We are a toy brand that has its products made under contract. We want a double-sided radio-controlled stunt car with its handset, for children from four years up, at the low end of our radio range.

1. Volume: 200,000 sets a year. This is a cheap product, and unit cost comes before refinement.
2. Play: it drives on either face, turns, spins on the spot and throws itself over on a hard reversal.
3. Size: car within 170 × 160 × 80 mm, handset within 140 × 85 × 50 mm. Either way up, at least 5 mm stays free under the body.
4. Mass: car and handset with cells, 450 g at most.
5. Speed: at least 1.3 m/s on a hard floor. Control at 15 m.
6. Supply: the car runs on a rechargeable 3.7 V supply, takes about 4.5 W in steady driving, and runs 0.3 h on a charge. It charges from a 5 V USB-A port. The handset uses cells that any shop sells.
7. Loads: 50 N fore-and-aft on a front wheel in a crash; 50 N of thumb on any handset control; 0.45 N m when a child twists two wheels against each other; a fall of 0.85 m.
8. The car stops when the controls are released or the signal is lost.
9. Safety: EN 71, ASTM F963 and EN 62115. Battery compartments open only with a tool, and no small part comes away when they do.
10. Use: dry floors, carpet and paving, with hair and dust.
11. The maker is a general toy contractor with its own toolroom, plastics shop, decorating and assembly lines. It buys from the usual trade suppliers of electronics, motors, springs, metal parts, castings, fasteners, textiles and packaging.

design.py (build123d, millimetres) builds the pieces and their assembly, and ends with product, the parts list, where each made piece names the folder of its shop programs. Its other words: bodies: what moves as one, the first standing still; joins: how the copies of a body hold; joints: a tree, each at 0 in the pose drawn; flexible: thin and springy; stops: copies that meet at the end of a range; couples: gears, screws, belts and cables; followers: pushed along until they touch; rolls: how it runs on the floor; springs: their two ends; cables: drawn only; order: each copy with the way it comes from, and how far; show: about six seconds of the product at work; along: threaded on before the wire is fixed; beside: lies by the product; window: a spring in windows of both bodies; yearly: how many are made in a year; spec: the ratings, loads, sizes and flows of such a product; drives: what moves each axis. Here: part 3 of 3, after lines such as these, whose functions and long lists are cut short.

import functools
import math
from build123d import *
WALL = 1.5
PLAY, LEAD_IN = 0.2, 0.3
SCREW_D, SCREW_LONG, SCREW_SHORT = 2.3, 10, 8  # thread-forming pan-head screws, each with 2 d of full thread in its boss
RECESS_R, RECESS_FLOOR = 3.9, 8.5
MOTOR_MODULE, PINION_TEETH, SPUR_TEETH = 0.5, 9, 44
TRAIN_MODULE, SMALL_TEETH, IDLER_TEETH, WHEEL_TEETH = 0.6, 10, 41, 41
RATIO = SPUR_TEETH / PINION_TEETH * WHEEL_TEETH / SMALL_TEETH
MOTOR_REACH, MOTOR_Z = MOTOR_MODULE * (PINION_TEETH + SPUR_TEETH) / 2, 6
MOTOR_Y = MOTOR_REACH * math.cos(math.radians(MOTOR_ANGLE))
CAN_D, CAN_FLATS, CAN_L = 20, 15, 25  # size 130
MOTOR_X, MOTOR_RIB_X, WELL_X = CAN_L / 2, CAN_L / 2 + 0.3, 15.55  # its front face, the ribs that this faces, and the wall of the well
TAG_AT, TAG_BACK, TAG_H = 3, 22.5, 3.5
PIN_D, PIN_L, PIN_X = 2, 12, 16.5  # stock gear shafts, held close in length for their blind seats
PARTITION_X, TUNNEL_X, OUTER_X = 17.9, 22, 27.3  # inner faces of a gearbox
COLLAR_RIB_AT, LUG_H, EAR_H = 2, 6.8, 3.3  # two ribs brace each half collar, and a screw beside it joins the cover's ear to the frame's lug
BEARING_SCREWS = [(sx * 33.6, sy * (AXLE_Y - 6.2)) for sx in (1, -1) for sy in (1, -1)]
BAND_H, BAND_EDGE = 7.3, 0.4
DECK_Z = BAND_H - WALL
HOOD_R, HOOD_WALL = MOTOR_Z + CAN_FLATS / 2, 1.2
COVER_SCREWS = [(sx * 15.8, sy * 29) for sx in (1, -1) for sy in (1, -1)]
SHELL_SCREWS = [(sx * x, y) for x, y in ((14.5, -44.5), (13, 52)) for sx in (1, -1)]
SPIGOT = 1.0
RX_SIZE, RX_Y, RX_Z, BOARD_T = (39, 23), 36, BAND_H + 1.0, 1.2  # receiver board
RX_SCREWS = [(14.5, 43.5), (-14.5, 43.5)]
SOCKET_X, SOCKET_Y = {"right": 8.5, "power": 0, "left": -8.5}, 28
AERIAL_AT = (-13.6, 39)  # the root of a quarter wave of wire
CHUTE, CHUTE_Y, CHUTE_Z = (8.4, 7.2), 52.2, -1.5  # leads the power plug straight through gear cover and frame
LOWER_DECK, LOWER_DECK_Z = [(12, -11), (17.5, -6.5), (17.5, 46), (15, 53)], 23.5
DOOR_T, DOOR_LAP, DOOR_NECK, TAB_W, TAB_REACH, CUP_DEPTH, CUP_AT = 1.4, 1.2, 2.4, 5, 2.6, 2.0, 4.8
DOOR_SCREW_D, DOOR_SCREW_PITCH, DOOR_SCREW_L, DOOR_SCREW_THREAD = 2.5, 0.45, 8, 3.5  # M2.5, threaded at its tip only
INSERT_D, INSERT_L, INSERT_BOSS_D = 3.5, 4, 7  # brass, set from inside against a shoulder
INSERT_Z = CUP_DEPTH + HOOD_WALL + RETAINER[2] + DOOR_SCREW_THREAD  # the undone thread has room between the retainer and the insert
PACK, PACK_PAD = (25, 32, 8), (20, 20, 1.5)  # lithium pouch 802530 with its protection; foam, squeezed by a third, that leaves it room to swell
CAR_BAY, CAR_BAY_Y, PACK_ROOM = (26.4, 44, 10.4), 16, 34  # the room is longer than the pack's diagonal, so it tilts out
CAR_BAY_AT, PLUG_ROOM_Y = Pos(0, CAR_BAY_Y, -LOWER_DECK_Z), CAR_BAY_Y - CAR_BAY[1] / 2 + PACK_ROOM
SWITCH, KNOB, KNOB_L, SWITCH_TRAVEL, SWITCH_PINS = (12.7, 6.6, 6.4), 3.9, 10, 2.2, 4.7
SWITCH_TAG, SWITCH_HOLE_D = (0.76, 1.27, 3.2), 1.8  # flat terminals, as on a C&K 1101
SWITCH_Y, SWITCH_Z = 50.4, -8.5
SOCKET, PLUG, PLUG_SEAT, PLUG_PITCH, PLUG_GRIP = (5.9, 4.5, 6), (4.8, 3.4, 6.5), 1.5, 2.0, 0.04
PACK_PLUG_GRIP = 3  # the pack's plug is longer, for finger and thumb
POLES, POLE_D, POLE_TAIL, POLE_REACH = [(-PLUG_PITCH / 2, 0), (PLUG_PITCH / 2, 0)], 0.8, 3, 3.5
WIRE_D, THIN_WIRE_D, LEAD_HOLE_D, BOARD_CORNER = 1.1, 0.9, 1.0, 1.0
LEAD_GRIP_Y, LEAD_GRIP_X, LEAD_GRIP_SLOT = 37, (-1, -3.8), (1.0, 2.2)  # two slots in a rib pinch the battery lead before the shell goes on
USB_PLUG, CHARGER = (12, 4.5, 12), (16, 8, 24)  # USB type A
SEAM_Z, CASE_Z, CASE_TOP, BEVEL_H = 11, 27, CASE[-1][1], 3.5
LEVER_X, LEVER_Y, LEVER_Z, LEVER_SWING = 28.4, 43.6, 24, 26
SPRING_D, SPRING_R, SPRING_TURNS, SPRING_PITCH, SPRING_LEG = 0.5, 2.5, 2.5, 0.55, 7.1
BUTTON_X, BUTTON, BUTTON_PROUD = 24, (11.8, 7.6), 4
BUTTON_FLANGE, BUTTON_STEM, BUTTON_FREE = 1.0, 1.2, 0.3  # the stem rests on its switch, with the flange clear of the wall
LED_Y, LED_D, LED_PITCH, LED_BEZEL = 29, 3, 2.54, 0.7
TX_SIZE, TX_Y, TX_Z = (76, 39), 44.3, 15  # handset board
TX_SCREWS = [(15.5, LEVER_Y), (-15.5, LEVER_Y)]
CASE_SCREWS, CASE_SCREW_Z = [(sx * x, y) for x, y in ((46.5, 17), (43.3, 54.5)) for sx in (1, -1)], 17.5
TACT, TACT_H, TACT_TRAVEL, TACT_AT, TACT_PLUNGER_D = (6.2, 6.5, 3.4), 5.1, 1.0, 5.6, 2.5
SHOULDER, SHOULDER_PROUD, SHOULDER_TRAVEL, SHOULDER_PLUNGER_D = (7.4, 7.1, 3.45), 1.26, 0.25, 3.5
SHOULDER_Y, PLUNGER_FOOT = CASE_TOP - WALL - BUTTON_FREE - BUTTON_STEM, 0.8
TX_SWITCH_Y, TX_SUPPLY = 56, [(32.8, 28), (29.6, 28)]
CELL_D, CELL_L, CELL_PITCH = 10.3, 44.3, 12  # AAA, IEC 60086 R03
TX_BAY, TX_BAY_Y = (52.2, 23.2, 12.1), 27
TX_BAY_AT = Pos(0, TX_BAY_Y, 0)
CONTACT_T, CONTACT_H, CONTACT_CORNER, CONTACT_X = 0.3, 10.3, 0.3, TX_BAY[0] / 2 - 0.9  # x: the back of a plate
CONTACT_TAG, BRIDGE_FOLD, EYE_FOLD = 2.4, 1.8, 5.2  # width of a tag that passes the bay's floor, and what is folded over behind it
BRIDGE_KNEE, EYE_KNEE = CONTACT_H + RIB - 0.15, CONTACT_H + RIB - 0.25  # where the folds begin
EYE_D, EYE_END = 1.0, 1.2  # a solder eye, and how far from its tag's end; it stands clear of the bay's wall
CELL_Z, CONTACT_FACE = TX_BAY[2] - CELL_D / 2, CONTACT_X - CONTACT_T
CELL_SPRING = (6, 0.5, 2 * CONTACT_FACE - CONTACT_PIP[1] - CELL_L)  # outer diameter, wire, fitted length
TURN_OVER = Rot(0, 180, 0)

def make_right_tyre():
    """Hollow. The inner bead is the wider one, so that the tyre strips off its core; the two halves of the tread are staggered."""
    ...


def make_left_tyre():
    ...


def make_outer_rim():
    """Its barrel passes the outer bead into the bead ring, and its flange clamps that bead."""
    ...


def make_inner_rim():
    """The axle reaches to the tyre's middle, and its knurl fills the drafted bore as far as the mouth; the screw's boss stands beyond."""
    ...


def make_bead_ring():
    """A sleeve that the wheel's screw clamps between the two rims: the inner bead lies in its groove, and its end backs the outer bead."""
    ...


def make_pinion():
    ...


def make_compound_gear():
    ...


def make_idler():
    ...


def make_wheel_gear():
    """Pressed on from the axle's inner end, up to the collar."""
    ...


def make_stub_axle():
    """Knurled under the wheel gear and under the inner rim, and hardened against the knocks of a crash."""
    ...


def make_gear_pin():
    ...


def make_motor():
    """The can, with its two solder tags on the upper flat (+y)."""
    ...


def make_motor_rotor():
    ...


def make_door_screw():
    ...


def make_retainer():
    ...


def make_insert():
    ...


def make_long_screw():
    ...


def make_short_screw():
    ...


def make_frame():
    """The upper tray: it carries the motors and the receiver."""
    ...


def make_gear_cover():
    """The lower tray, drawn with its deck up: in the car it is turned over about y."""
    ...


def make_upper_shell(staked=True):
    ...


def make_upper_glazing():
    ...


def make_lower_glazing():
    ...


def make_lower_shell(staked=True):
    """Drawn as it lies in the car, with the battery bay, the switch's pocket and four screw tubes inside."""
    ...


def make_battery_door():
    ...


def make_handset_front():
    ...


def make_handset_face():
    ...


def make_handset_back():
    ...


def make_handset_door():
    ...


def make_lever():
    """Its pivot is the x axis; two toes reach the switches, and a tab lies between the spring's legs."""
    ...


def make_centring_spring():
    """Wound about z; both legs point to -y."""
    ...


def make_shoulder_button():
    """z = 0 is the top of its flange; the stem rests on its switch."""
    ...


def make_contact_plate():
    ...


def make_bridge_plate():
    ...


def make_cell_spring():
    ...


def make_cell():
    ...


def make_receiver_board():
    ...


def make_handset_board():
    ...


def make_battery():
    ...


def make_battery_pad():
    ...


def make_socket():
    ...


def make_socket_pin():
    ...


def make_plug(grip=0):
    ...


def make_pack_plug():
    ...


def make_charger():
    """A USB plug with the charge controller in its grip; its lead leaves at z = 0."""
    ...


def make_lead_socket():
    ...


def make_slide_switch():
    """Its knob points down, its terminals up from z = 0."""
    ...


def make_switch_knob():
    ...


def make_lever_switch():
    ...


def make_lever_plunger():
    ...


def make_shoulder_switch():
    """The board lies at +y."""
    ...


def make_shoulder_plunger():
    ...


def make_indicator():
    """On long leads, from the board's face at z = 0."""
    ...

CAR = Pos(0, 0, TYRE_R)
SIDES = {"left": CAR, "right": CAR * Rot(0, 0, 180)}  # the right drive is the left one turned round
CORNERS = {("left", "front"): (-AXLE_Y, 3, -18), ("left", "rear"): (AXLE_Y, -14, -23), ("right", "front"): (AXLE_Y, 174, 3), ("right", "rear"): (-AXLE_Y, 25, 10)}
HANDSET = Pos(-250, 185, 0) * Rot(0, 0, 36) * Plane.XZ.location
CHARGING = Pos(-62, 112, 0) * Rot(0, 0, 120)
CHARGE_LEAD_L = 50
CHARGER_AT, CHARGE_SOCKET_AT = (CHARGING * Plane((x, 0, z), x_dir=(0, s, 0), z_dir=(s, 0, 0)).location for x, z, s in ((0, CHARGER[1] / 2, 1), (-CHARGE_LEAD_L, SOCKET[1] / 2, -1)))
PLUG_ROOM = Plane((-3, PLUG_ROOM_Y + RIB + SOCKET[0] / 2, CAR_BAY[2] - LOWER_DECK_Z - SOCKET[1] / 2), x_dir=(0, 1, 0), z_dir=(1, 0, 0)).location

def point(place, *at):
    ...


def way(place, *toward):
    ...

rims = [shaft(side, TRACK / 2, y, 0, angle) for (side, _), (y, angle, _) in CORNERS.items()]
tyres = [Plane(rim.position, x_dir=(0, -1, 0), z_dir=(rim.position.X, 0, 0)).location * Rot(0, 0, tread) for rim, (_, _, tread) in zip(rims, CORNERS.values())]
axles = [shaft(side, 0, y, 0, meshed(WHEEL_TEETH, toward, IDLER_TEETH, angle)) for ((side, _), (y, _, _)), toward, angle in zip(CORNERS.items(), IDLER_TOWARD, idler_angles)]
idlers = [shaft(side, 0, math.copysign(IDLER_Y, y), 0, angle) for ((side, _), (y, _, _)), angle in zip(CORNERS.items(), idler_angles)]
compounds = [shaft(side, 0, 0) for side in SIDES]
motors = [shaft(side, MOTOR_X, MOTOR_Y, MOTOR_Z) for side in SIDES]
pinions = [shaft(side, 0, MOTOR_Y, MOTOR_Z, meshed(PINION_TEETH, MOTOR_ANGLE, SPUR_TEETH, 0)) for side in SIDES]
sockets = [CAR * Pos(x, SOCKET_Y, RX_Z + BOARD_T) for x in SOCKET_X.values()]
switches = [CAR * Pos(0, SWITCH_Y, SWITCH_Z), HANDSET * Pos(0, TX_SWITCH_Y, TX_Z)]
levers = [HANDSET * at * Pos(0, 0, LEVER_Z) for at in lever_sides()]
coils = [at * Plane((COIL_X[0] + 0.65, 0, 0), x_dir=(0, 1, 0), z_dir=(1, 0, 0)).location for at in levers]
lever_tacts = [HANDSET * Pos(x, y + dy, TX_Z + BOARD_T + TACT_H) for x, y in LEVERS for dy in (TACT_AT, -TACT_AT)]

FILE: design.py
shoulders = [HANDSET * Plane((x, SHOULDER_Y, SEAM_Z), x_dir=(-1, 0, 0), z_dir=(0, 1, 0)).location for x in (BUTTON_X, -BUTTON_X)]
cell_ends = [HANDSET * Plane((-s * CONTACT_FACE, TX_BAY_Y + s * CELL_PITCH / 2, CELL_Z), x_dir=(0, s, 0), z_dir=(s, 0, 0)).location for s in (1, -1)]
plate_at = lambda y, s: HANDSET * Plane((-s * CONTACT_X, TX_BAY_Y + y, TX_BAY[2] - CONTACT_H), x_dir=(0, s, 0), z_dir=(s, 0, 0)).location
pack = CAR * Pos(0, PLUG_ROOM_Y - PLAY / 2 - PACK[1] / 2, DOOR_T - LOWER_DECK_Z)
door_bosses = [at * Pos(0, size[1] / 2 + CUP_AT) for at, size in ((CAR * CAR_BAY_AT, CAR_BAY), (HANDSET * TX_BAY_AT, TX_BAY))]
FRONT, BACK = way(HANDSET, 0, 0, 1), way(HANDSET, 0, 0, -1)
ABOVE, BELOW = [0, 0, 1], [0, 0, -1]


def copies(piece, *numbers):
    return [f"{piece}-{n}" for n in numbers]


def tyre_name(side, end):
    return f"{side.capitalize()} tyre-{1 + (end == 'rear')}"


def put(names, side=None, travel=40, **more):
    names = names if isinstance(names, list) else [names]
    return {"put": names, **({"from": side, "travel": travel} if side else {}), **more}


def group(name, *steps):
    return {"group": name, "steps": list(steps)}


def hinge(name, place, axis=(0, 0, 1), **more):
    return {"name": name, "type": "hinge", "on": "body", "moves": name, "at": point(place, 0, 0, 0), "axis": way(place, *axis), **more}


def slide(name, place, axis, travel, **more):
    return {"name": name, "type": "slide", "on": "body", "moves": name, "at": point(place, 0, 0, 0), "axis": way(place, *axis), "range": travel, **more}


def wire(colour, place, *stations, d=WIRE_D):
    return {"d": d, "finish": f"{colour} plastic", "through": [["body", point(place, *at), way(place, *toward)] for at, toward in stations]}


def hooked_door(name, place, size):
    """It is hooked in by its tabs and swung shut."""
    return put(name, turn={"at": point(place, 0, -size[1] / 2 - DOOR_LAP, 0), "axis": way(place, 1, 0, 0), "angle": -12},
               path=[[v * 1.25 for v in way(place, 0, 5, -1)], [v * 30 for v in way(place, 0, 0, -1)]])


bodies, joints, couples, stops, followers = {"body": ["Frame-1"]}, [], [], [], []
train_steps, axle_steps, idler_steps, rim_steps, wheel_steps = [], [], [], [], []
joins = [["Upper shell-1", "Upper glazing-1", "stake"], ["Lower shell-1", "Lower glazing-1", "stake"],
         ["Battery pad-1", "Lower shell-1", "glue"],  # self-adhesive
         *([name, "Handset back-1", "stake"] for name in ("Bridge plate-1", *copies("Contact plate", 1, 2))),  # their tags are folded over, not upset
         ["Insert-1", "Lower shell-1", "press"], ["Insert-2", "Handset back-1", "press"],  # set hot
         ["Cell spring-1", "Bridge plate-1", "solder"], ["Cell spring-2", "Contact plate-2", "solder"],
         ["Pack plug-1", "Lead socket-1", "press"], *([f"Plug-{n}", f"Socket-{n}", "press"] for n in (1, 2, 3)),  # plugs hold by their friction lock and come off by hand
         *([f"Socket pin-{n}", "Receiver board-1", "solder"] for n in range(1, 7)),
         *([name, "Handset board-1", "solder"] for name in (*copies("Lever switch", 1, 2, 3, 4), *copies("Shoulder switch", 1, 2), "Slide switch-2", "Indicator-1"))]
for n, (side, end) in enumerate(CORNERS, 1):
    wheel, idler, m, out = f"{side} {end} wheel", f"{side} {end} idler", 1 + (side == "right"), way(SIDES[side], 1, 0, 0)
    stack = [f"Bead ring-{n}", tyre_name(side, end), f"Outer rim-{n}", f"Short screw-{n}"]
    bodies[wheel] = [f"Stub axle-{n}", f"Wheel gear-{n}", f"Inner rim-{n}", *stack]
    bodies[idler] = [f"Idler-{n}"]
    joints += [{**hinge(wheel, axles[n - 1] * Pos(0, 0, OUTER_X)), "axis": [1, 0, 0]}, {**hinge(idler, idlers[n - 1] * Pos(0, 0, TUNNEL_X)), "axis": [1, 0, 0]}]
    joins += [[f"Wheel gear-{n}", f"Stub axle-{n}", "press"], [f"Inner rim-{n}", f"Stub axle-{n}", "press"]]
    if end == "rear":
        couples += [{"follows": idler, "drive": wheel, "ratio": -WHEEL_TEETH / IDLER_TEETH, "between": [f"Idler-{n}", f"Wheel gear-{n}"]},
                    {"follows": f"{side} compound gear", "drive": idler, "ratio": -IDLER_TEETH / SMALL_TEETH, "between": [f"Compound gear-{m}", f"Idler-{n}"]},
                    {"follows": f"{side} rotor", "drive": f"{side} compound gear", "ratio": -SPUR_TEETH / PINION_TEETH, "between": [f"Pinion-{m}", f"Compound gear-{m}"]},
                    {"follows": f"{side} front idler", "drive": f"{side} compound gear", "ratio": -SMALL_TEETH / IDLER_TEETH, "between": [f"Idler-{n - 1}", f"Compound gear-{m}"]},
                    {"follows": f"{side} front wheel", "drive": f"{side} front idler", "ratio": -IDLER_TEETH / WHEEL_TEETH, "between": [f"Wheel gear-{n - 1}", f"Idler-{n - 1}"]}]
    inward = [-v for v in out]
    idler_steps += [group(idler, put(f"Gear pin-{n}"), put(f"Idler-{n}", out, 15)), put(f"@{idler}", BELOW)]
    axle_steps += [group(f"{side} {end} axle", put(f"Stub axle-{n}"), put(f"Wheel gear-{n}", inward, 12)), put(f"@{side} {end} axle", BELOW)]
    rim_steps += [put(f"Inner rim-{n}", out, 25)]
    wheel_steps += [group(f"{side} {end} tyre", put(stack[0]), put(stack[1], out)), put(f"@{side} {end} tyre", out), *(put(name, out) for name in stack[2:])]
for m, side in enumerate(SIDES, 1):
    out = way(SIDES[side], 1, 0, 0)
    bodies[f"{side} compound gear"], bodies[f"{side} rotor"] = [f"Compound gear-{m}"], [f"Motor rotor-{m}", f"Pinion-{m}"]
    joints += [{**hinge(f"{side} compound gear", compounds[m - 1] * Pos(0, 0, TUNNEL_X)), "axis": [1, 0, 0]}, {**hinge(f"{side} rotor", motors[m - 1]), "axis": [1, 0, 0]}]
    joins += [[f"Pinion-{m}", f"Motor rotor-{m}", "press"]]
    train_steps += [group(f"{side} motor", put([f"Motor-{m}", f"Motor rotor-{m}"]), put(f"Pinion-{m}", out, 10)), put(f"@{side} motor", BELOW),
                    group(f"{side} compound", put(f"Gear pin-{4 + m}"), put(f"Compound gear-{m}", out, 15)), put(f"@{side} compound", BELOW)]
for m, side in enumerate(("right", "left"), 1):
    lever, button = f"{side} lever", f"{side} button"
    plunger_name, pair = f"{button} contact", [f"Shoulder button-{m}", f"Shoulder plunger-{m}"]
    bodies[lever], bodies[button], bodies[plunger_name] = [f"Lever-{m}"], pair[:1], pair[1:]
    joints += [{**hinge(lever, levers[m - 1], range=[-LEVER_SWING, LEVER_SWING]), "axis": way(HANDSET, -1, 0, 0)},
               slide(button, shoulders[m - 1], (0, 0, -1), [-BUTTON_FREE, SHOULDER_TRAVEL], holds_by=pair),  # the switch's own spring holds the button out and returns it
               slide(plunger_name, shoulders[m - 1], (0, 0, -1), [0, SHOULDER_TRAVEL])]
    followers += [{"joint": plunger_name, "between": pair[::-1], "toward": -1}]
    stops += [{"joint": button, "at": -BUTTON_FREE, "between": [pair[0], "Handset front-1"]}, {"joint": plunger_name, "at": SHOULDER_TRAVEL, "between": [pair[1], f"Shoulder switch-{m}"]}]
    for k, (end, angle) in enumerate((("forward", LEVER_SWING), ("reverse", -LEVER_SWING)), 2 * m - 1):
        contact_name = f"{side} {end} contact"
        bodies[contact_name] = [f"Lever plunger-{k}"]
        joints += [slide(contact_name, lever_tacts[k - 1], (0, 0, -1), [0, TACT_TRAVEL])]
        followers += [{"joint": contact_name, "between": [f"Lever plunger-{k}", f"Lever-{m}"], "toward": -1}]
        stops += [{"joint": lever, "at": angle, "between": [f"Lever-{m}", "Handset face-1"]}]
for m, name in enumerate(("car switch", "handset switch"), 1):
    pair = [f"Switch knob-{m}", f"Slide switch-{m}"]
    bodies[name] = pair[:1]
    joints += [slide(name, switches[m - 1], (-1, 0, 0), [0, SWITCH_TRAVEL], holds_by=pair)]
    stops += [{"joint": name, "at": at, "between": pair} for at in (0, SWITCH_TRAVEL)]

PLUG_TOP, ARCH = RX_Z + BOARD_T + PLUG_SEAT + PLUG[2], 3.5
TAG_X, TAG_Z = MOTOR_X - TAG_BACK, MOTOR_Z + CAN_FLATS / 2 + TAG_H - 0.6
ASTERN, AHEAD, UPWARD, DOWNWARD = (0, 1, 0), (0, -1, 0), (0, 0, 1), (0, 0, -1)
ROOM_Y, ROOM_Z, PIN_TIP = PLUG_ROOM.position.Y, PLUG_ROOM.position.Z, SWITCH_Z + SWITCH_TAG[2]
EYE_X, EYE_Z = CONTACT_X + CONTACT_T + EYE_FOLD - EYE_END, TX_BAY[2] - CONTACT_H + EYE_KNEE + 1.5 * CONTACT_T


def to_plug(x):
    return [((x, SOCKET_Y - ARCH, PLUG_TOP + ARCH), ASTERN), ((x, SOCKET_Y, PLUG_TOP), DOWNWARD)]


def from_plug(x):
    return [((x, SOCKET_Y, PLUG_TOP), UPWARD), ((x, SOCKET_Y + ARCH, PLUG_TOP + ARCH), ASTERN), ((x, 45, 18), (0, 1, -0.4)), ((x, CHUTE_Y + 1, BAND_H), DOWNWARD)]


def to_bay(x, dy):
    """Through the gear cover, through the slot that grips it, and round a loop of slack that lets the socket be drawn out of the bay."""
    grip, loop, down = -BAND_H - LEAD_GRIP_SLOT[1] + WIRE_D / 2, -9.6, -9.6 - dy
    return [((x, SWITCH_Y - 5, -DECK_Z - 0.6), (0, -1, -1)), ((x, LEAD_GRIP_Y + 2, grip), AHEAD), ((x, LEAD_GRIP_Y - 2, grip), AHEAD),
            ((2 + dy, 20, loop), AHEAD), ((-4, 14 - dy, loop), (-1, 0, 0)), ((down, 22, loop), ASTERN), ((down, ROOM_Y + dy, ROOM_Z + 3.8), (0, 0.1, -1)), ((-6, ROOM_Y + dy, ROOM_Z), (1, 0, 0))]


def to_pack(dy):
    """From the pack's plug and back under it: slack enough to lift the pack out, and to pull the plug by its grip."""
    y, low, tail = ROOM_Y + dy, DOOR_T + WIRE_D - LOWER_DECK_Z, PLUG_ROOM.position.X + PLUG_SEAT + PLUG[2] + PACK_PLUG_GRIP
    return [((tail, y, ROOM_Z), (1, 0, 0)), ((tail + 3.4, y, (ROOM_Z + low) / 2), DOWNWARD), ((tail, y, low), (-1, 0, 0)), ((-5, y, low), (-1, 0, 0)),
            ((-9.6 - dy, PLUG_ROOM_Y - PLAY / 2, low + 1), AHEAD)]


def to_handset_board(dy, hole):
    """Soldered round the rim of a tag's eye, on the side away from the board, with slack to open the housing."""
    y = TX_BAY_Y + dy * CELL_PITCH / 2
    return [((EYE_X, y + dy * (EYE_D + CONTACT_TAG) / 4, EYE_Z - CONTACT_T / 2), (1, 0, -0.2)), ((35, y + dy, 11.8), (1, 0.3 * dy, -0.6)), ((41, y + 3 * dy, 7), (0.6, -dy, -0.5)), ((37, TX_BAY_Y + 2 * dy, 4.5), (-1, -0.2 * dy, 0)), ((*hole, TX_Z), UPWARD)]

# Rails: car 3.7 V, 1.2 A running, 2.2 A in a spin, 3.1 A stalled, 4 A for a tenth of a second in a reversal: protected battery, its plug, slide switch, power plug.
#        motors: a 3 A resettable fuse against shorts, then for each an H-bridge of 4 A transistors, with driven high sides and 20 us of dead time, and a 50 milliohm shunt.
#        The controller reads the shunts, chops at 2 A, and sums each motor's heat (8 J/K, 45 K/W): once the can stands 50 K over the room,
#        after about 100 s of stall or 3 min of spinning at 1.1 A, it holds that motor to 0.75 A, which keeps it there.
#        Should the program hang, the cut-out in each motor opens at 90 C.
#        car 2.8 V, 25 mA: from the battery ahead of that fuse, through a diode, 100 uF and a regulator, to controller and radio;
#        these work down to 2.2 V, and keep 2.35 V in a reversal on a 3.4 V cell.
#        handset 3 V, 25 mA: two AAA cells, contact plates, 0.1 A resettable fuse, slide switch, the same controller and radio, six switches and the indicator.
#        charging 4.2 V, 0.3 A: from a 5 V USB port through the charging lead, whose socket takes the pack's plug outside the car.
# Left motor: bridge Q1 to Q6, left plug. Right motor: bridge Q7 to Q12, right plug. The slide switch is the stop, and a lost signal cuts both bridges; there are no brakes or encoders.
cables = [
    wire("red", CAR, ((TAG_X + 0.2, MOTOR_Y + TAG_AT, TAG_Z), (0.5, 1, 0.4)), *to_plug(SOCKET_X["left"] + 1)),
    wire("blue", CAR, ((TAG_X - 0.2, MOTOR_Y - TAG_AT, TAG_Z), (-0.5, 1, 0.1)), ((TAG_X - 1.6, 14, 17.2), (0, 1, 0.3)), *to_plug(SOCKET_X["left"] - 1)),
    wire("red", CAR, ((-0.2 - TAG_X, TAG_AT - MOTOR_Y, TAG_Z), (-0.3, 1, 0)), ((SOCKET_X["right"] - 1, 12, 16.8), (0, 1, 0.2)), *to_plug(SOCKET_X["right"] - 1)),
    wire("blue", CAR, ((0.2 - TAG_X, -TAG_AT - MOTOR_Y, TAG_Z), (0.5, 1, 0)), ((1.6 - TAG_X, -6, 16.2), ASTERN), ((SOCKET_X["right"] + 1, 12, 16.8), (0, 1, 0.2)), *to_plug(SOCKET_X["right"] + 1)),
    wire("red", CAR, *from_plug(-1), ((0, SWITCH_Y, PIN_TIP), DOWNWARD)),
    wire("black", CAR, *from_plug(1), ((1.8, CHUTE_Y, 0), (0, -0.3, -1)), ((1.2, SWITCH_Y - 2, -4.2), (-0.3, -1, -0.8)), *to_bay(LEAD_GRIP_X[0], 1)),
    wire("red", CAR, ((-SWITCH_PINS, SWITCH_Y - SWITCH_TAG[1] / 2, PIN_TIP - 0.3), (0.2, -1, 0.3)), *to_bay(LEAD_GRIP_X[1], -1)),
    *(wire(colour, CAR, *to_pack(dy)) for colour, dy in (("red", -1), ("black", 1))),
    *(wire(colour, CHARGING, ((0, dy, CHARGER[1] / 2), (-1, 0, 0)), ((-CHARGE_LEAD_L / 2, dy, WIRE_D), (-1, 0, 0)), ((POLE_TAIL - CHARGE_LEAD_L, dy, SOCKET[1] / 2), (-1, 0, 0)))
      for colour, dy in (("red", 1), ("black", -1))),
    # the aerial: its far end is free
    wire("white", CAR, ((*AERIAL_AT, RX_Z + BOARD_T), UPWARD), ((AERIAL_AT[0] - 1.5, AERIAL_AT[1] - 5, 15), (-0.3, -1, 0.1)), ((-16.5, 24, 15.8), AHEAD), ((-16.5, 14, 15.8), AHEAD), d=THIN_WIRE_D),
    wire("red", HANDSET, *to_handset_board(1, TX_SUPPLY[0]), d=THIN_WIRE_D),
    wire("black", HANDSET, *to_handset_board(-1, TX_SUPPLY[1]), d=THIN_WIRE_D),
]

WHITE, BLUE, SMOKED = "#f4f2ea plastic", "#2fabe8 plastic", "#232326 plastic"
MOTOR = "130 brushed DC motor 3.7 V, 13000 rpm, 5 mN m and 2 A at stall, with knurled shaft, suppression capacitor and built-in 90 C thermal cut-out, whose resistance the stall figures include"
HEADER = "keyed header, 2 way, 2.0 pitch, 3 A"
SLIDE_SWITCH = "slide switch SPDT 3 A, 12.7 x 6.6 x 6.4, with detent and 10 mm knob"
LEVER_TACT = "middle-stroke tactile switch Omron B3SL-1022P, 6.2 x 6.5 x 5.1, rubber plunger, makes at 0.5 with overtravel, 2 N, spring return"
SHOULDER_TACT = "right-angle tactile switch C&K PTS645VL39-2, 0.25 travel, 1.3 N, spring return"


def made(name, material, finish, **more):
    return {name: {"folder": name.lower().replace(" ", "_"), "material": material, "finish": finish, **more}}


def bought(name, sold_as, material, finish, grams):
    return {name: {"bought": sold_as, "material": material, "finish": finish, "grams": grams}}


if __name__ == "__main__":
    left_tyre, right_tyre, outer_rim, inner_rim, bead_ring = make_left_tyre(), make_right_tyre(), make_outer_rim(), make_inner_rim(), make_bead_ring()
    stub_axle, wheel_gear, idler_gear, compound_gear, pinion, gear_pin = make_stub_axle(), make_wheel_gear(), make_idler(), make_compound_gear(), make_pinion(), make_gear_pin()
    motor, rotor, long_screw, short_screw = make_motor(), make_motor_rotor(), make_long_screw(), make_short_screw()
    socket, socket_pin, plug, slide_switch, knob = make_socket(), make_socket_pin(), make_plug(), make_slide_switch(), make_switch_knob()
    lead_socket, lever_plunger, shoulder_plunger, door_screw, retainer, insert = make_lead_socket(), make_lever_plunger(), make_shoulder_plunger(), make_door_screw(), make_retainer(), make_insert()
    lever_piece, centring_spring, shoulder_button, lever_switch, shoulder_switch = make_lever(), make_centring_spring(), make_shoulder_button(), make_lever_switch(), make_shoulder_switch()
    contact_plate, cell_spring, cell = make_contact_plate(), make_cell_spring(), make_cell()
    assembly = Compound(children=[
        CAR * make_frame(),  # Frame-1
        CAR * TURN_OVER * make_gear_cover(),  # Gear cover-1
        CAR * make_upper_shell(),  # Upper shell-1
        CAR * make_upper_glazing(),  # Upper glazing-1
        CAR * make_lower_shell(),  # Lower shell-1
        CAR * TURN_OVER * make_lower_glazing(),  # Lower glazing-1
        CAR * CAR_BAY_AT * make_battery_door(),  # Battery door-1
        *[at * left_tyre for at in tyres[:2]],  # Left tyre
        *[at * right_tyre for at in tyres[2:]],  # Right tyre
        *[at * outer_rim for at in rims],  # Outer rim
        *[at * inner_rim for at in rims],  # Inner rim
        *[at * bead_ring for at in rims],  # Bead ring
        *[at * stub_axle for at in axles],  # Stub axle
        *[at * wheel_gear for at in axles],  # Wheel gear
        *[at * idler_gear for at in idlers],  # Idler
        *[at * compound_gear for at in compounds],  # Compound gear
        *[at * Pos(0, 0, PIN_X) * gear_pin for at in idlers + compounds],  # Gear pin
        *[at * pinion for at in pinions],  # Pinion
        *[at * motor for at in motors],  # Motor
        *[at * rotor for at in motors],  # Motor rotor
        CAR * Pos(0, RX_Y, RX_Z) * make_receiver_board(),  # Receiver board-1
        *[at * socket for at in sockets],  # Socket
        *[at * Pos(*pole) * socket_pin for at in sockets for pole in POLES],  # Socket pin
        *[at * Pos(0, 0, PLUG_SEAT) * plug for at in sockets],  # Plug
        CAR * PLUG_ROOM * Pos(0, 0, PLUG_SEAT) * make_pack_plug(),  # Pack plug-1
        *[at * lead_socket for at in (CAR * PLUG_ROOM, CHARGE_SOCKET_AT)],  # Lead socket
        CHARGER_AT * make_charger(),  # Charger-1
        pack * make_battery(),  # Battery-1
        pack * Pos(0, 0, CAR_BAY[2] - DOOR_T) * make_battery_pad(),  # Battery pad-1
        *[at * slide_switch for at in switches],  # Slide switch
        *[at * Pos(SWITCH_TRAVEL / 2, 0) * knob for at in switches],  # Switch knob
        *[at * Pos(0, 0, RECESS_FLOOR) * short_screw for at in rims],  # Short screw
        *[CAR * Pos(x, y, -SPIGOT - WALL) * TURN_OVER * short_screw for x, y in COVER_SCREWS],  # Short screw
        *[CAR * Pos(x, y, DECK_Z - WALL) * TURN_OVER * long_screw for x, y in SHELL_SCREWS],  # Long screw
        *[CAR * Pos(x, y, -EAR_H) * TURN_OVER * long_screw for x, y in BEARING_SCREWS],  # Long screw
        *[CAR * Pos(x, y, RX_Z + BOARD_T) * short_screw for x, y in RX_SCREWS],  # Short screw
        *[at * Pos(0, 0, CUP_DEPTH) * TURN_OVER * door_screw for at in door_bosses],  # Door screw
        *[at * Pos(0, 0, CUP_DEPTH + HOOD_WALL) * retainer for at in door_bosses],  # Retainer
        *[at * Pos(0, 0, INSERT_Z + INSERT_L) * insert for at in door_bosses],  # Insert
        HANDSET * make_handset_face(),  # Handset face-1
        HANDSET * make_handset_front(),  # Handset front-1
        HANDSET * make_handset_back(),  # Handset back-1
        HANDSET * TX_BAY_AT * make_handset_door(),  # Handset door-1
        HANDSET * Pos(0, TX_Y, TX_Z) * make_handset_board(),  # Handset board-1
        HANDSET * Pos(0, LED_Y, TX_Z + BOARD_T) * make_indicator(),  # Indicator-1
        *[at * lever_piece for at in levers],  # Lever
        *[at * centring_spring for at in coils],  # Centring spring
        *[at * lever_switch for at in lever_tacts],  # Lever switch
        *[at * lever_plunger for at in lever_tacts],  # Lever plunger
        *[at * shoulder_switch for at in shoulders],  # Shoulder switch
        *[at * shoulder_plunger for at in shoulders],  # Shoulder plunger
        *[at * Pos(0, 0, BUTTON_STEM) * shoulder_button for at in shoulders],  # Shoulder button
        *[plate_at(s * CELL_PITCH / 2, -1) * contact_plate for s in (1, -1)],  # Contact plate
        plate_at(0, 1) * make_bridge_plate(),  # Bridge plate-1
        *[at * cell_spring for at in cell_ends],  # Cell spring
        *[at * Pos(0, 0, CELL_SPRING[2]) * cell for at in cell_ends],  # Cell
        *[HANDSET * Pos(x, y, CASE_SCREW_Z) * TURN_OVER * short_screw for x, y in CASE_SCREWS],  # Short screw
        *[HANDSET * Pos(x, y, TX_Z) * TURN_OVER * short_screw for x, y in TX_SCREWS],  # Short screw
    ])

product = {
    "name": "Double-sided radio-controlled stunt car with handset",
    "yearly": 200000,
    "pieces": {
        **made("Frame", "ABS", WHITE), **made("Gear cover", "ABS", WHITE), **made("Upper shell", "ABS", WHITE, set=True),
        **made("Lower shell", "ABS", BLUE, set=True),
        **made("Upper glazing", "PC", SMOKED), **made("Lower glazing", "PC", SMOKED), **made("Battery door", "ABS", BLUE),
        **made("Left tyre", "TPE", BLUE), **made("Right tyre", "TPE", BLUE), **made("Outer rim", "ABS", WHITE), **made("Inner rim", "ABS", WHITE), **made("Bead ring", "ABS", WHITE),
        **made("Stub axle", "bolt steel 23MnB4", "nickel"), **made("Wheel gear", "acetal (POM)", "white plastic"), **made("Idler", "PA6", "#e6dcb8 plastic"),
        **made("Compound gear", "acetal (POM)", "white plastic"), **made("Pinion", "PA6", "#e6dcb8 plastic"), **made("Receiver board", "FR4", "green"),
        **made("Handset face", "ABS", BLUE), **made("Handset front", "ABS", WHITE), **made("Handset back", "ABS", WHITE), **made("Handset door", "ABS", WHITE),
        **made("Lever", "ABS", WHITE), **made("Shoulder button", "ABS", BLUE), **made("Handset board", "FR4", "green"),
        **made("Centring spring", "spring steel", "steel", flexible=True), **made("Cell spring", "spring steel", "nickel"),
        **made("Contact plate", "steel DC01", "nickel", set=True), **made("Bridge plate", "steel DC01", "nickel", set=True),
        **bought("Gear pin", f"steel gear shaft {PIN_D} h8 x {PIN_L}, length 0/-0.1, chamfered", "steel", "steel", 0.3),
        "Long screw": {"bought": f"TAPPING {SCREW_D}x{SCREW_LONG}"}, "Short screw": {"bought": f"TAPPING {SCREW_D}x{SCREW_SHORT}"}, "Cell": {"bought": "CELL AAA"},
        "Insert": {"bought": f"INSERT M{DOOR_SCREW_D}x{INSERT_L}"},
        "Door screw": {"bought": f"captive pan-head screw M{DOOR_SCREW_D} x {DOOR_SCREW_L}, necked", "material": "steel", "finish": "nickel", "grams": 0.35,
                       "threads": [{"male": True, "d": DOOR_SCREW_D, "pitch": DOOR_SCREW_PITCH, "from": [0, 0, DOOR_SCREW_THREAD - DOOR_SCREW_L], "to": [0, 0, -DOOR_SCREW_L]}]},
        "Retainer": {"bought": f"retaining washer for a captive screw M{DOOR_SCREW_D}, nylon", "material": "PA6", "finish": "white plastic", "grams": 0.01, "flexible": True},
        **bought("Motor", MOTOR, "steel", "zinc steel", 11), **bought("Motor rotor", MOTOR, "steel", "steel", 6),
        **bought("Battery", "lithium pouch cell 802530, 3.7 V 500 mAh 15C, with an 8 A protection circuit that carries its thermistor", "lithium polymer", "#c9ccd1 plastic", 12),
        **bought("Battery pad", "self-adhesive EVA foam pad 20 x 20 x 1.5", "foam", "black foam", 0.05),
        **bought("Socket", HEADER, "PA6", "white plastic", 0.14), **bought("Socket pin", HEADER, "brass", "tin", 0.03),
        **bought("Plug", "keyed crimp plug, 2 way, 2.0 pitch, 3 A", "PA6", "white plastic", 0.2),
        **bought("Pack plug", "keyed crimp plug with grip, 2 way, 2.0 pitch, 3 A", "PA6", "white plastic", 0.3),
        **bought("Charger", "USB charging lead for one lithium cell, 5 V in, 4.2 V 0.3 A out, with end-of-charge cut-off", "PVC", "black plastic", 5),
        **bought("Lead socket", "keyed in-line socket, 2 way, 2.0 pitch, 3 A", "PA6", "white plastic", 0.3),
        **bought("Slide switch", SLIDE_SWITCH, "steel", "nickel", 0.8), **bought("Switch knob", SLIDE_SWITCH, "PA6", "black plastic", 0.1),
        **bought("Lever switch", LEVER_TACT, "PA6", "black plastic", 0.15), **bought("Lever plunger", LEVER_TACT, "silicone", "grey rubber", 0.02),
        **bought("Shoulder switch", SHOULDER_TACT, "PA6", "black plastic", 0.3), **bought("Shoulder plunger", SHOULDER_TACT, "PA6", "grey plastic", 0.02),
        **bought("Indicator", "LED 3 mm red, 2 V 3 mA, long leads", "epoxy", "#4a1f22 plastic", 0.1),
    },
    "bodies": bodies,
    "joins": joins,
    "joints": joints,
    "couples": couples,
    "stops": stops,
    "followers": followers,
    "springs": [{"copy": f"Centring spring-{m}", "from": ["body", point(at, SPRING_R, -SPRING_LEG, 0)], "to": [f"{side} lever", point(at, -SPRING_R, -SPRING_LEG, SPRING_TURNS * SPRING_PITCH)], "window": True}
                for m, (side, at) in enumerate(zip(("right", "left"), coils), 1)],
    # for the two wheels of a side together: 2.6 mN m an ampere, less 0.15 A to run free, through 20:1 at 85%: 0.6 A running, 1.55 A at stall through bridge, shunt, fuse and leads
    "drives": [{"joint": f"{side} rear wheel", "by": [f"Motor-{m}", f"Motor rotor-{m}"], "rated": 0.02, "peak": 0.06, "speed": 13000 / RATIO * 6, "brake": False} for m, side in enumerate(SIDES, 1)],
    "rolls": {"along": [0, -1, 0], "wheels": [[f"{side} {end} wheel", tyre_name(side, end)] for side, end in CORNERS]},
    "cables": cables,
    "beside": ["Handset face-1", "Charger-1", "Lead socket-2"],
    "order": [
        # the frame lies on its back; each shaft is greased and laid in by itself, and stays in its seats by its weight
        put("Frame-1"), *train_steps, *axle_steps, *idler_steps, put("Gear cover-1", BELOW), put([*copies("Short screw", 5, 6, 7, 8), *copies("Long screw", 5, 6, 7, 8)], BELOW), *rim_steps,
        group("receiver", put("Receiver board-1"), *(put([f"Socket-{n}", *copies("Socket pin", 2 * n - 1, 2 * n)], ABOVE, 10) for n in (1, 2, 3))), put("@receiver", ABOVE),
        put(copies("Short screw", 9, 10), ABOVE), put(copies("Plug", 1, 3), ABOVE),
        put("Plug-2", path=[[0, 0, PLUG[2] + 1.5], [0, CHUTE_Y - SOCKET_Y, 0], [0, 0, -45]]),  # it comes straight up the chute, and the second face follows on its lead
        group("second face", put("Lower shell-1"), put("Insert-1", ABOVE), put("Lower glazing-1", ABOVE), put(["Slide switch-1", "Switch knob-1"], ABOVE), put("Battery pad-1", BELOW)),
        put("@second face", BELOW),
        group("first face", put("Upper shell-1"), put("Upper glazing-1", BELOW)), put("@first face", ABOVE), put(copies("Long screw", 1, 2, 3, 4), BELOW),
        # the socket hangs on the power lead, already threaded into the bay, and the plug on the battery
        group("battery lead", put("Lead socket-1"), put("Pack plug-1", [1, 0, 0], 10)), put("@battery lead", BELOW), put("Battery-1", BELOW),
        put("Retainer-1", BELOW), hooked_door("Battery door-1", CAR * CAR_BAY_AT, CAR_BAY), put("Door screw-1", BELOW), *wheel_steps,
        group("handset",
              put("Handset front-1"),
              group("transmitter", put("Handset board-1"), *(put([f"Lever switch-{k}", f"Lever plunger-{k}"], FRONT, 10) for k in (1, 2, 3, 4)), put("Indicator-1", FRONT, 10),
                    *(put([f"Shoulder switch-{k}", f"Shoulder plunger-{k}"], BACK, 10) for k in (1, 2)), put(["Slide switch-2", "Switch knob-2"], BACK, 10)),
              put("@transmitter", BACK), put(copies("Short screw", 15, 16), BACK),
              *(step for m, at in enumerate(levers, 1) for step in (group(f"lever {m}", put(f"Lever-{m}"), put(f"Centring spring-{m}", way(at, 1, 0, 0), 8)), put(f"@lever {m}", FRONT))),
              put("Handset face-1", FRONT), put(copies("Shoulder button", 1, 2), BACK),
              group("back", put("Handset back-1"), put("Insert-2", FRONT), put("Contact plate-1", BACK),
                    group("bridge", put("Bridge plate-1"), put("Cell spring-1", way(HANDSET, 1, 0, 0), 8)), put("@bridge", BACK),
                    group("minus", put("Contact plate-2"), put("Cell spring-2", way(HANDSET, -1, 0, 0), 8)), put("@minus", BACK)),
              put("@back", BACK), put(copies("Short screw", 11, 12, 13, 14), BACK),  # the two leads are soldered before it is closed
              put(copies("Cell", 1, 2), BACK),  # each is tilted in against its spring
              put("Retainer-2", BACK), hooked_door("Handset door-1", HANDSET * TX_BAY_AT, TX_BAY), put("Door screw-2", BACK)),
        put("@handset", ABOVE, 80), put(["Charger-1", "Lead socket-2"], ABOVE),
    ],
    "show": [
        {"move": {"car switch": SWITCH_TRAVEL, "handset switch": SWITCH_TRAVEL}, "light": True, "seconds": 0.3},
        {"move": {"right lever": LEVER_SWING, "left lever": LEVER_SWING}, "seconds": 0.4},
        {"move": {"roll": 220}, "seconds": 1.6},
        {"move": {"right lever": -LEVER_SWING, "left lever": -LEVER_SWING}, "seconds": 0.5},
        {"move": {"roll": -110}, "seconds": 2},
        {"move": {"right lever": 0, "left lever": 0, "right button": SHOULDER_TRAVEL}, "seconds": 0.4},
        {"move": {"roll": 55}, "seconds": 0.8},
        {"move": {"right button": 0, "left button": SHOULDER_TRAVEL}, "seconds": 0.2},
        {"move": {"roll": 0}, "seconds": 0.4},
        {"move": {"left button": 0}, "seconds": 0.2},
    ],
    "spec": {"size": [None, None, 70], "grams": 375, "volts": 3.7, "watts": 4.5, "run_hours": 0.3,
             # a front wheel's share of a crash at full speed, and a thumb's full force
             "loads": [{"on": "Inner rim-1", "newtons": 50, "way": [0, 1, 0], "at": point(rims[0], 0, 0, 0)}, {"joint": "right lever", "newtons": 50}, {"joint": "right button", "newtons": 50}]},
}
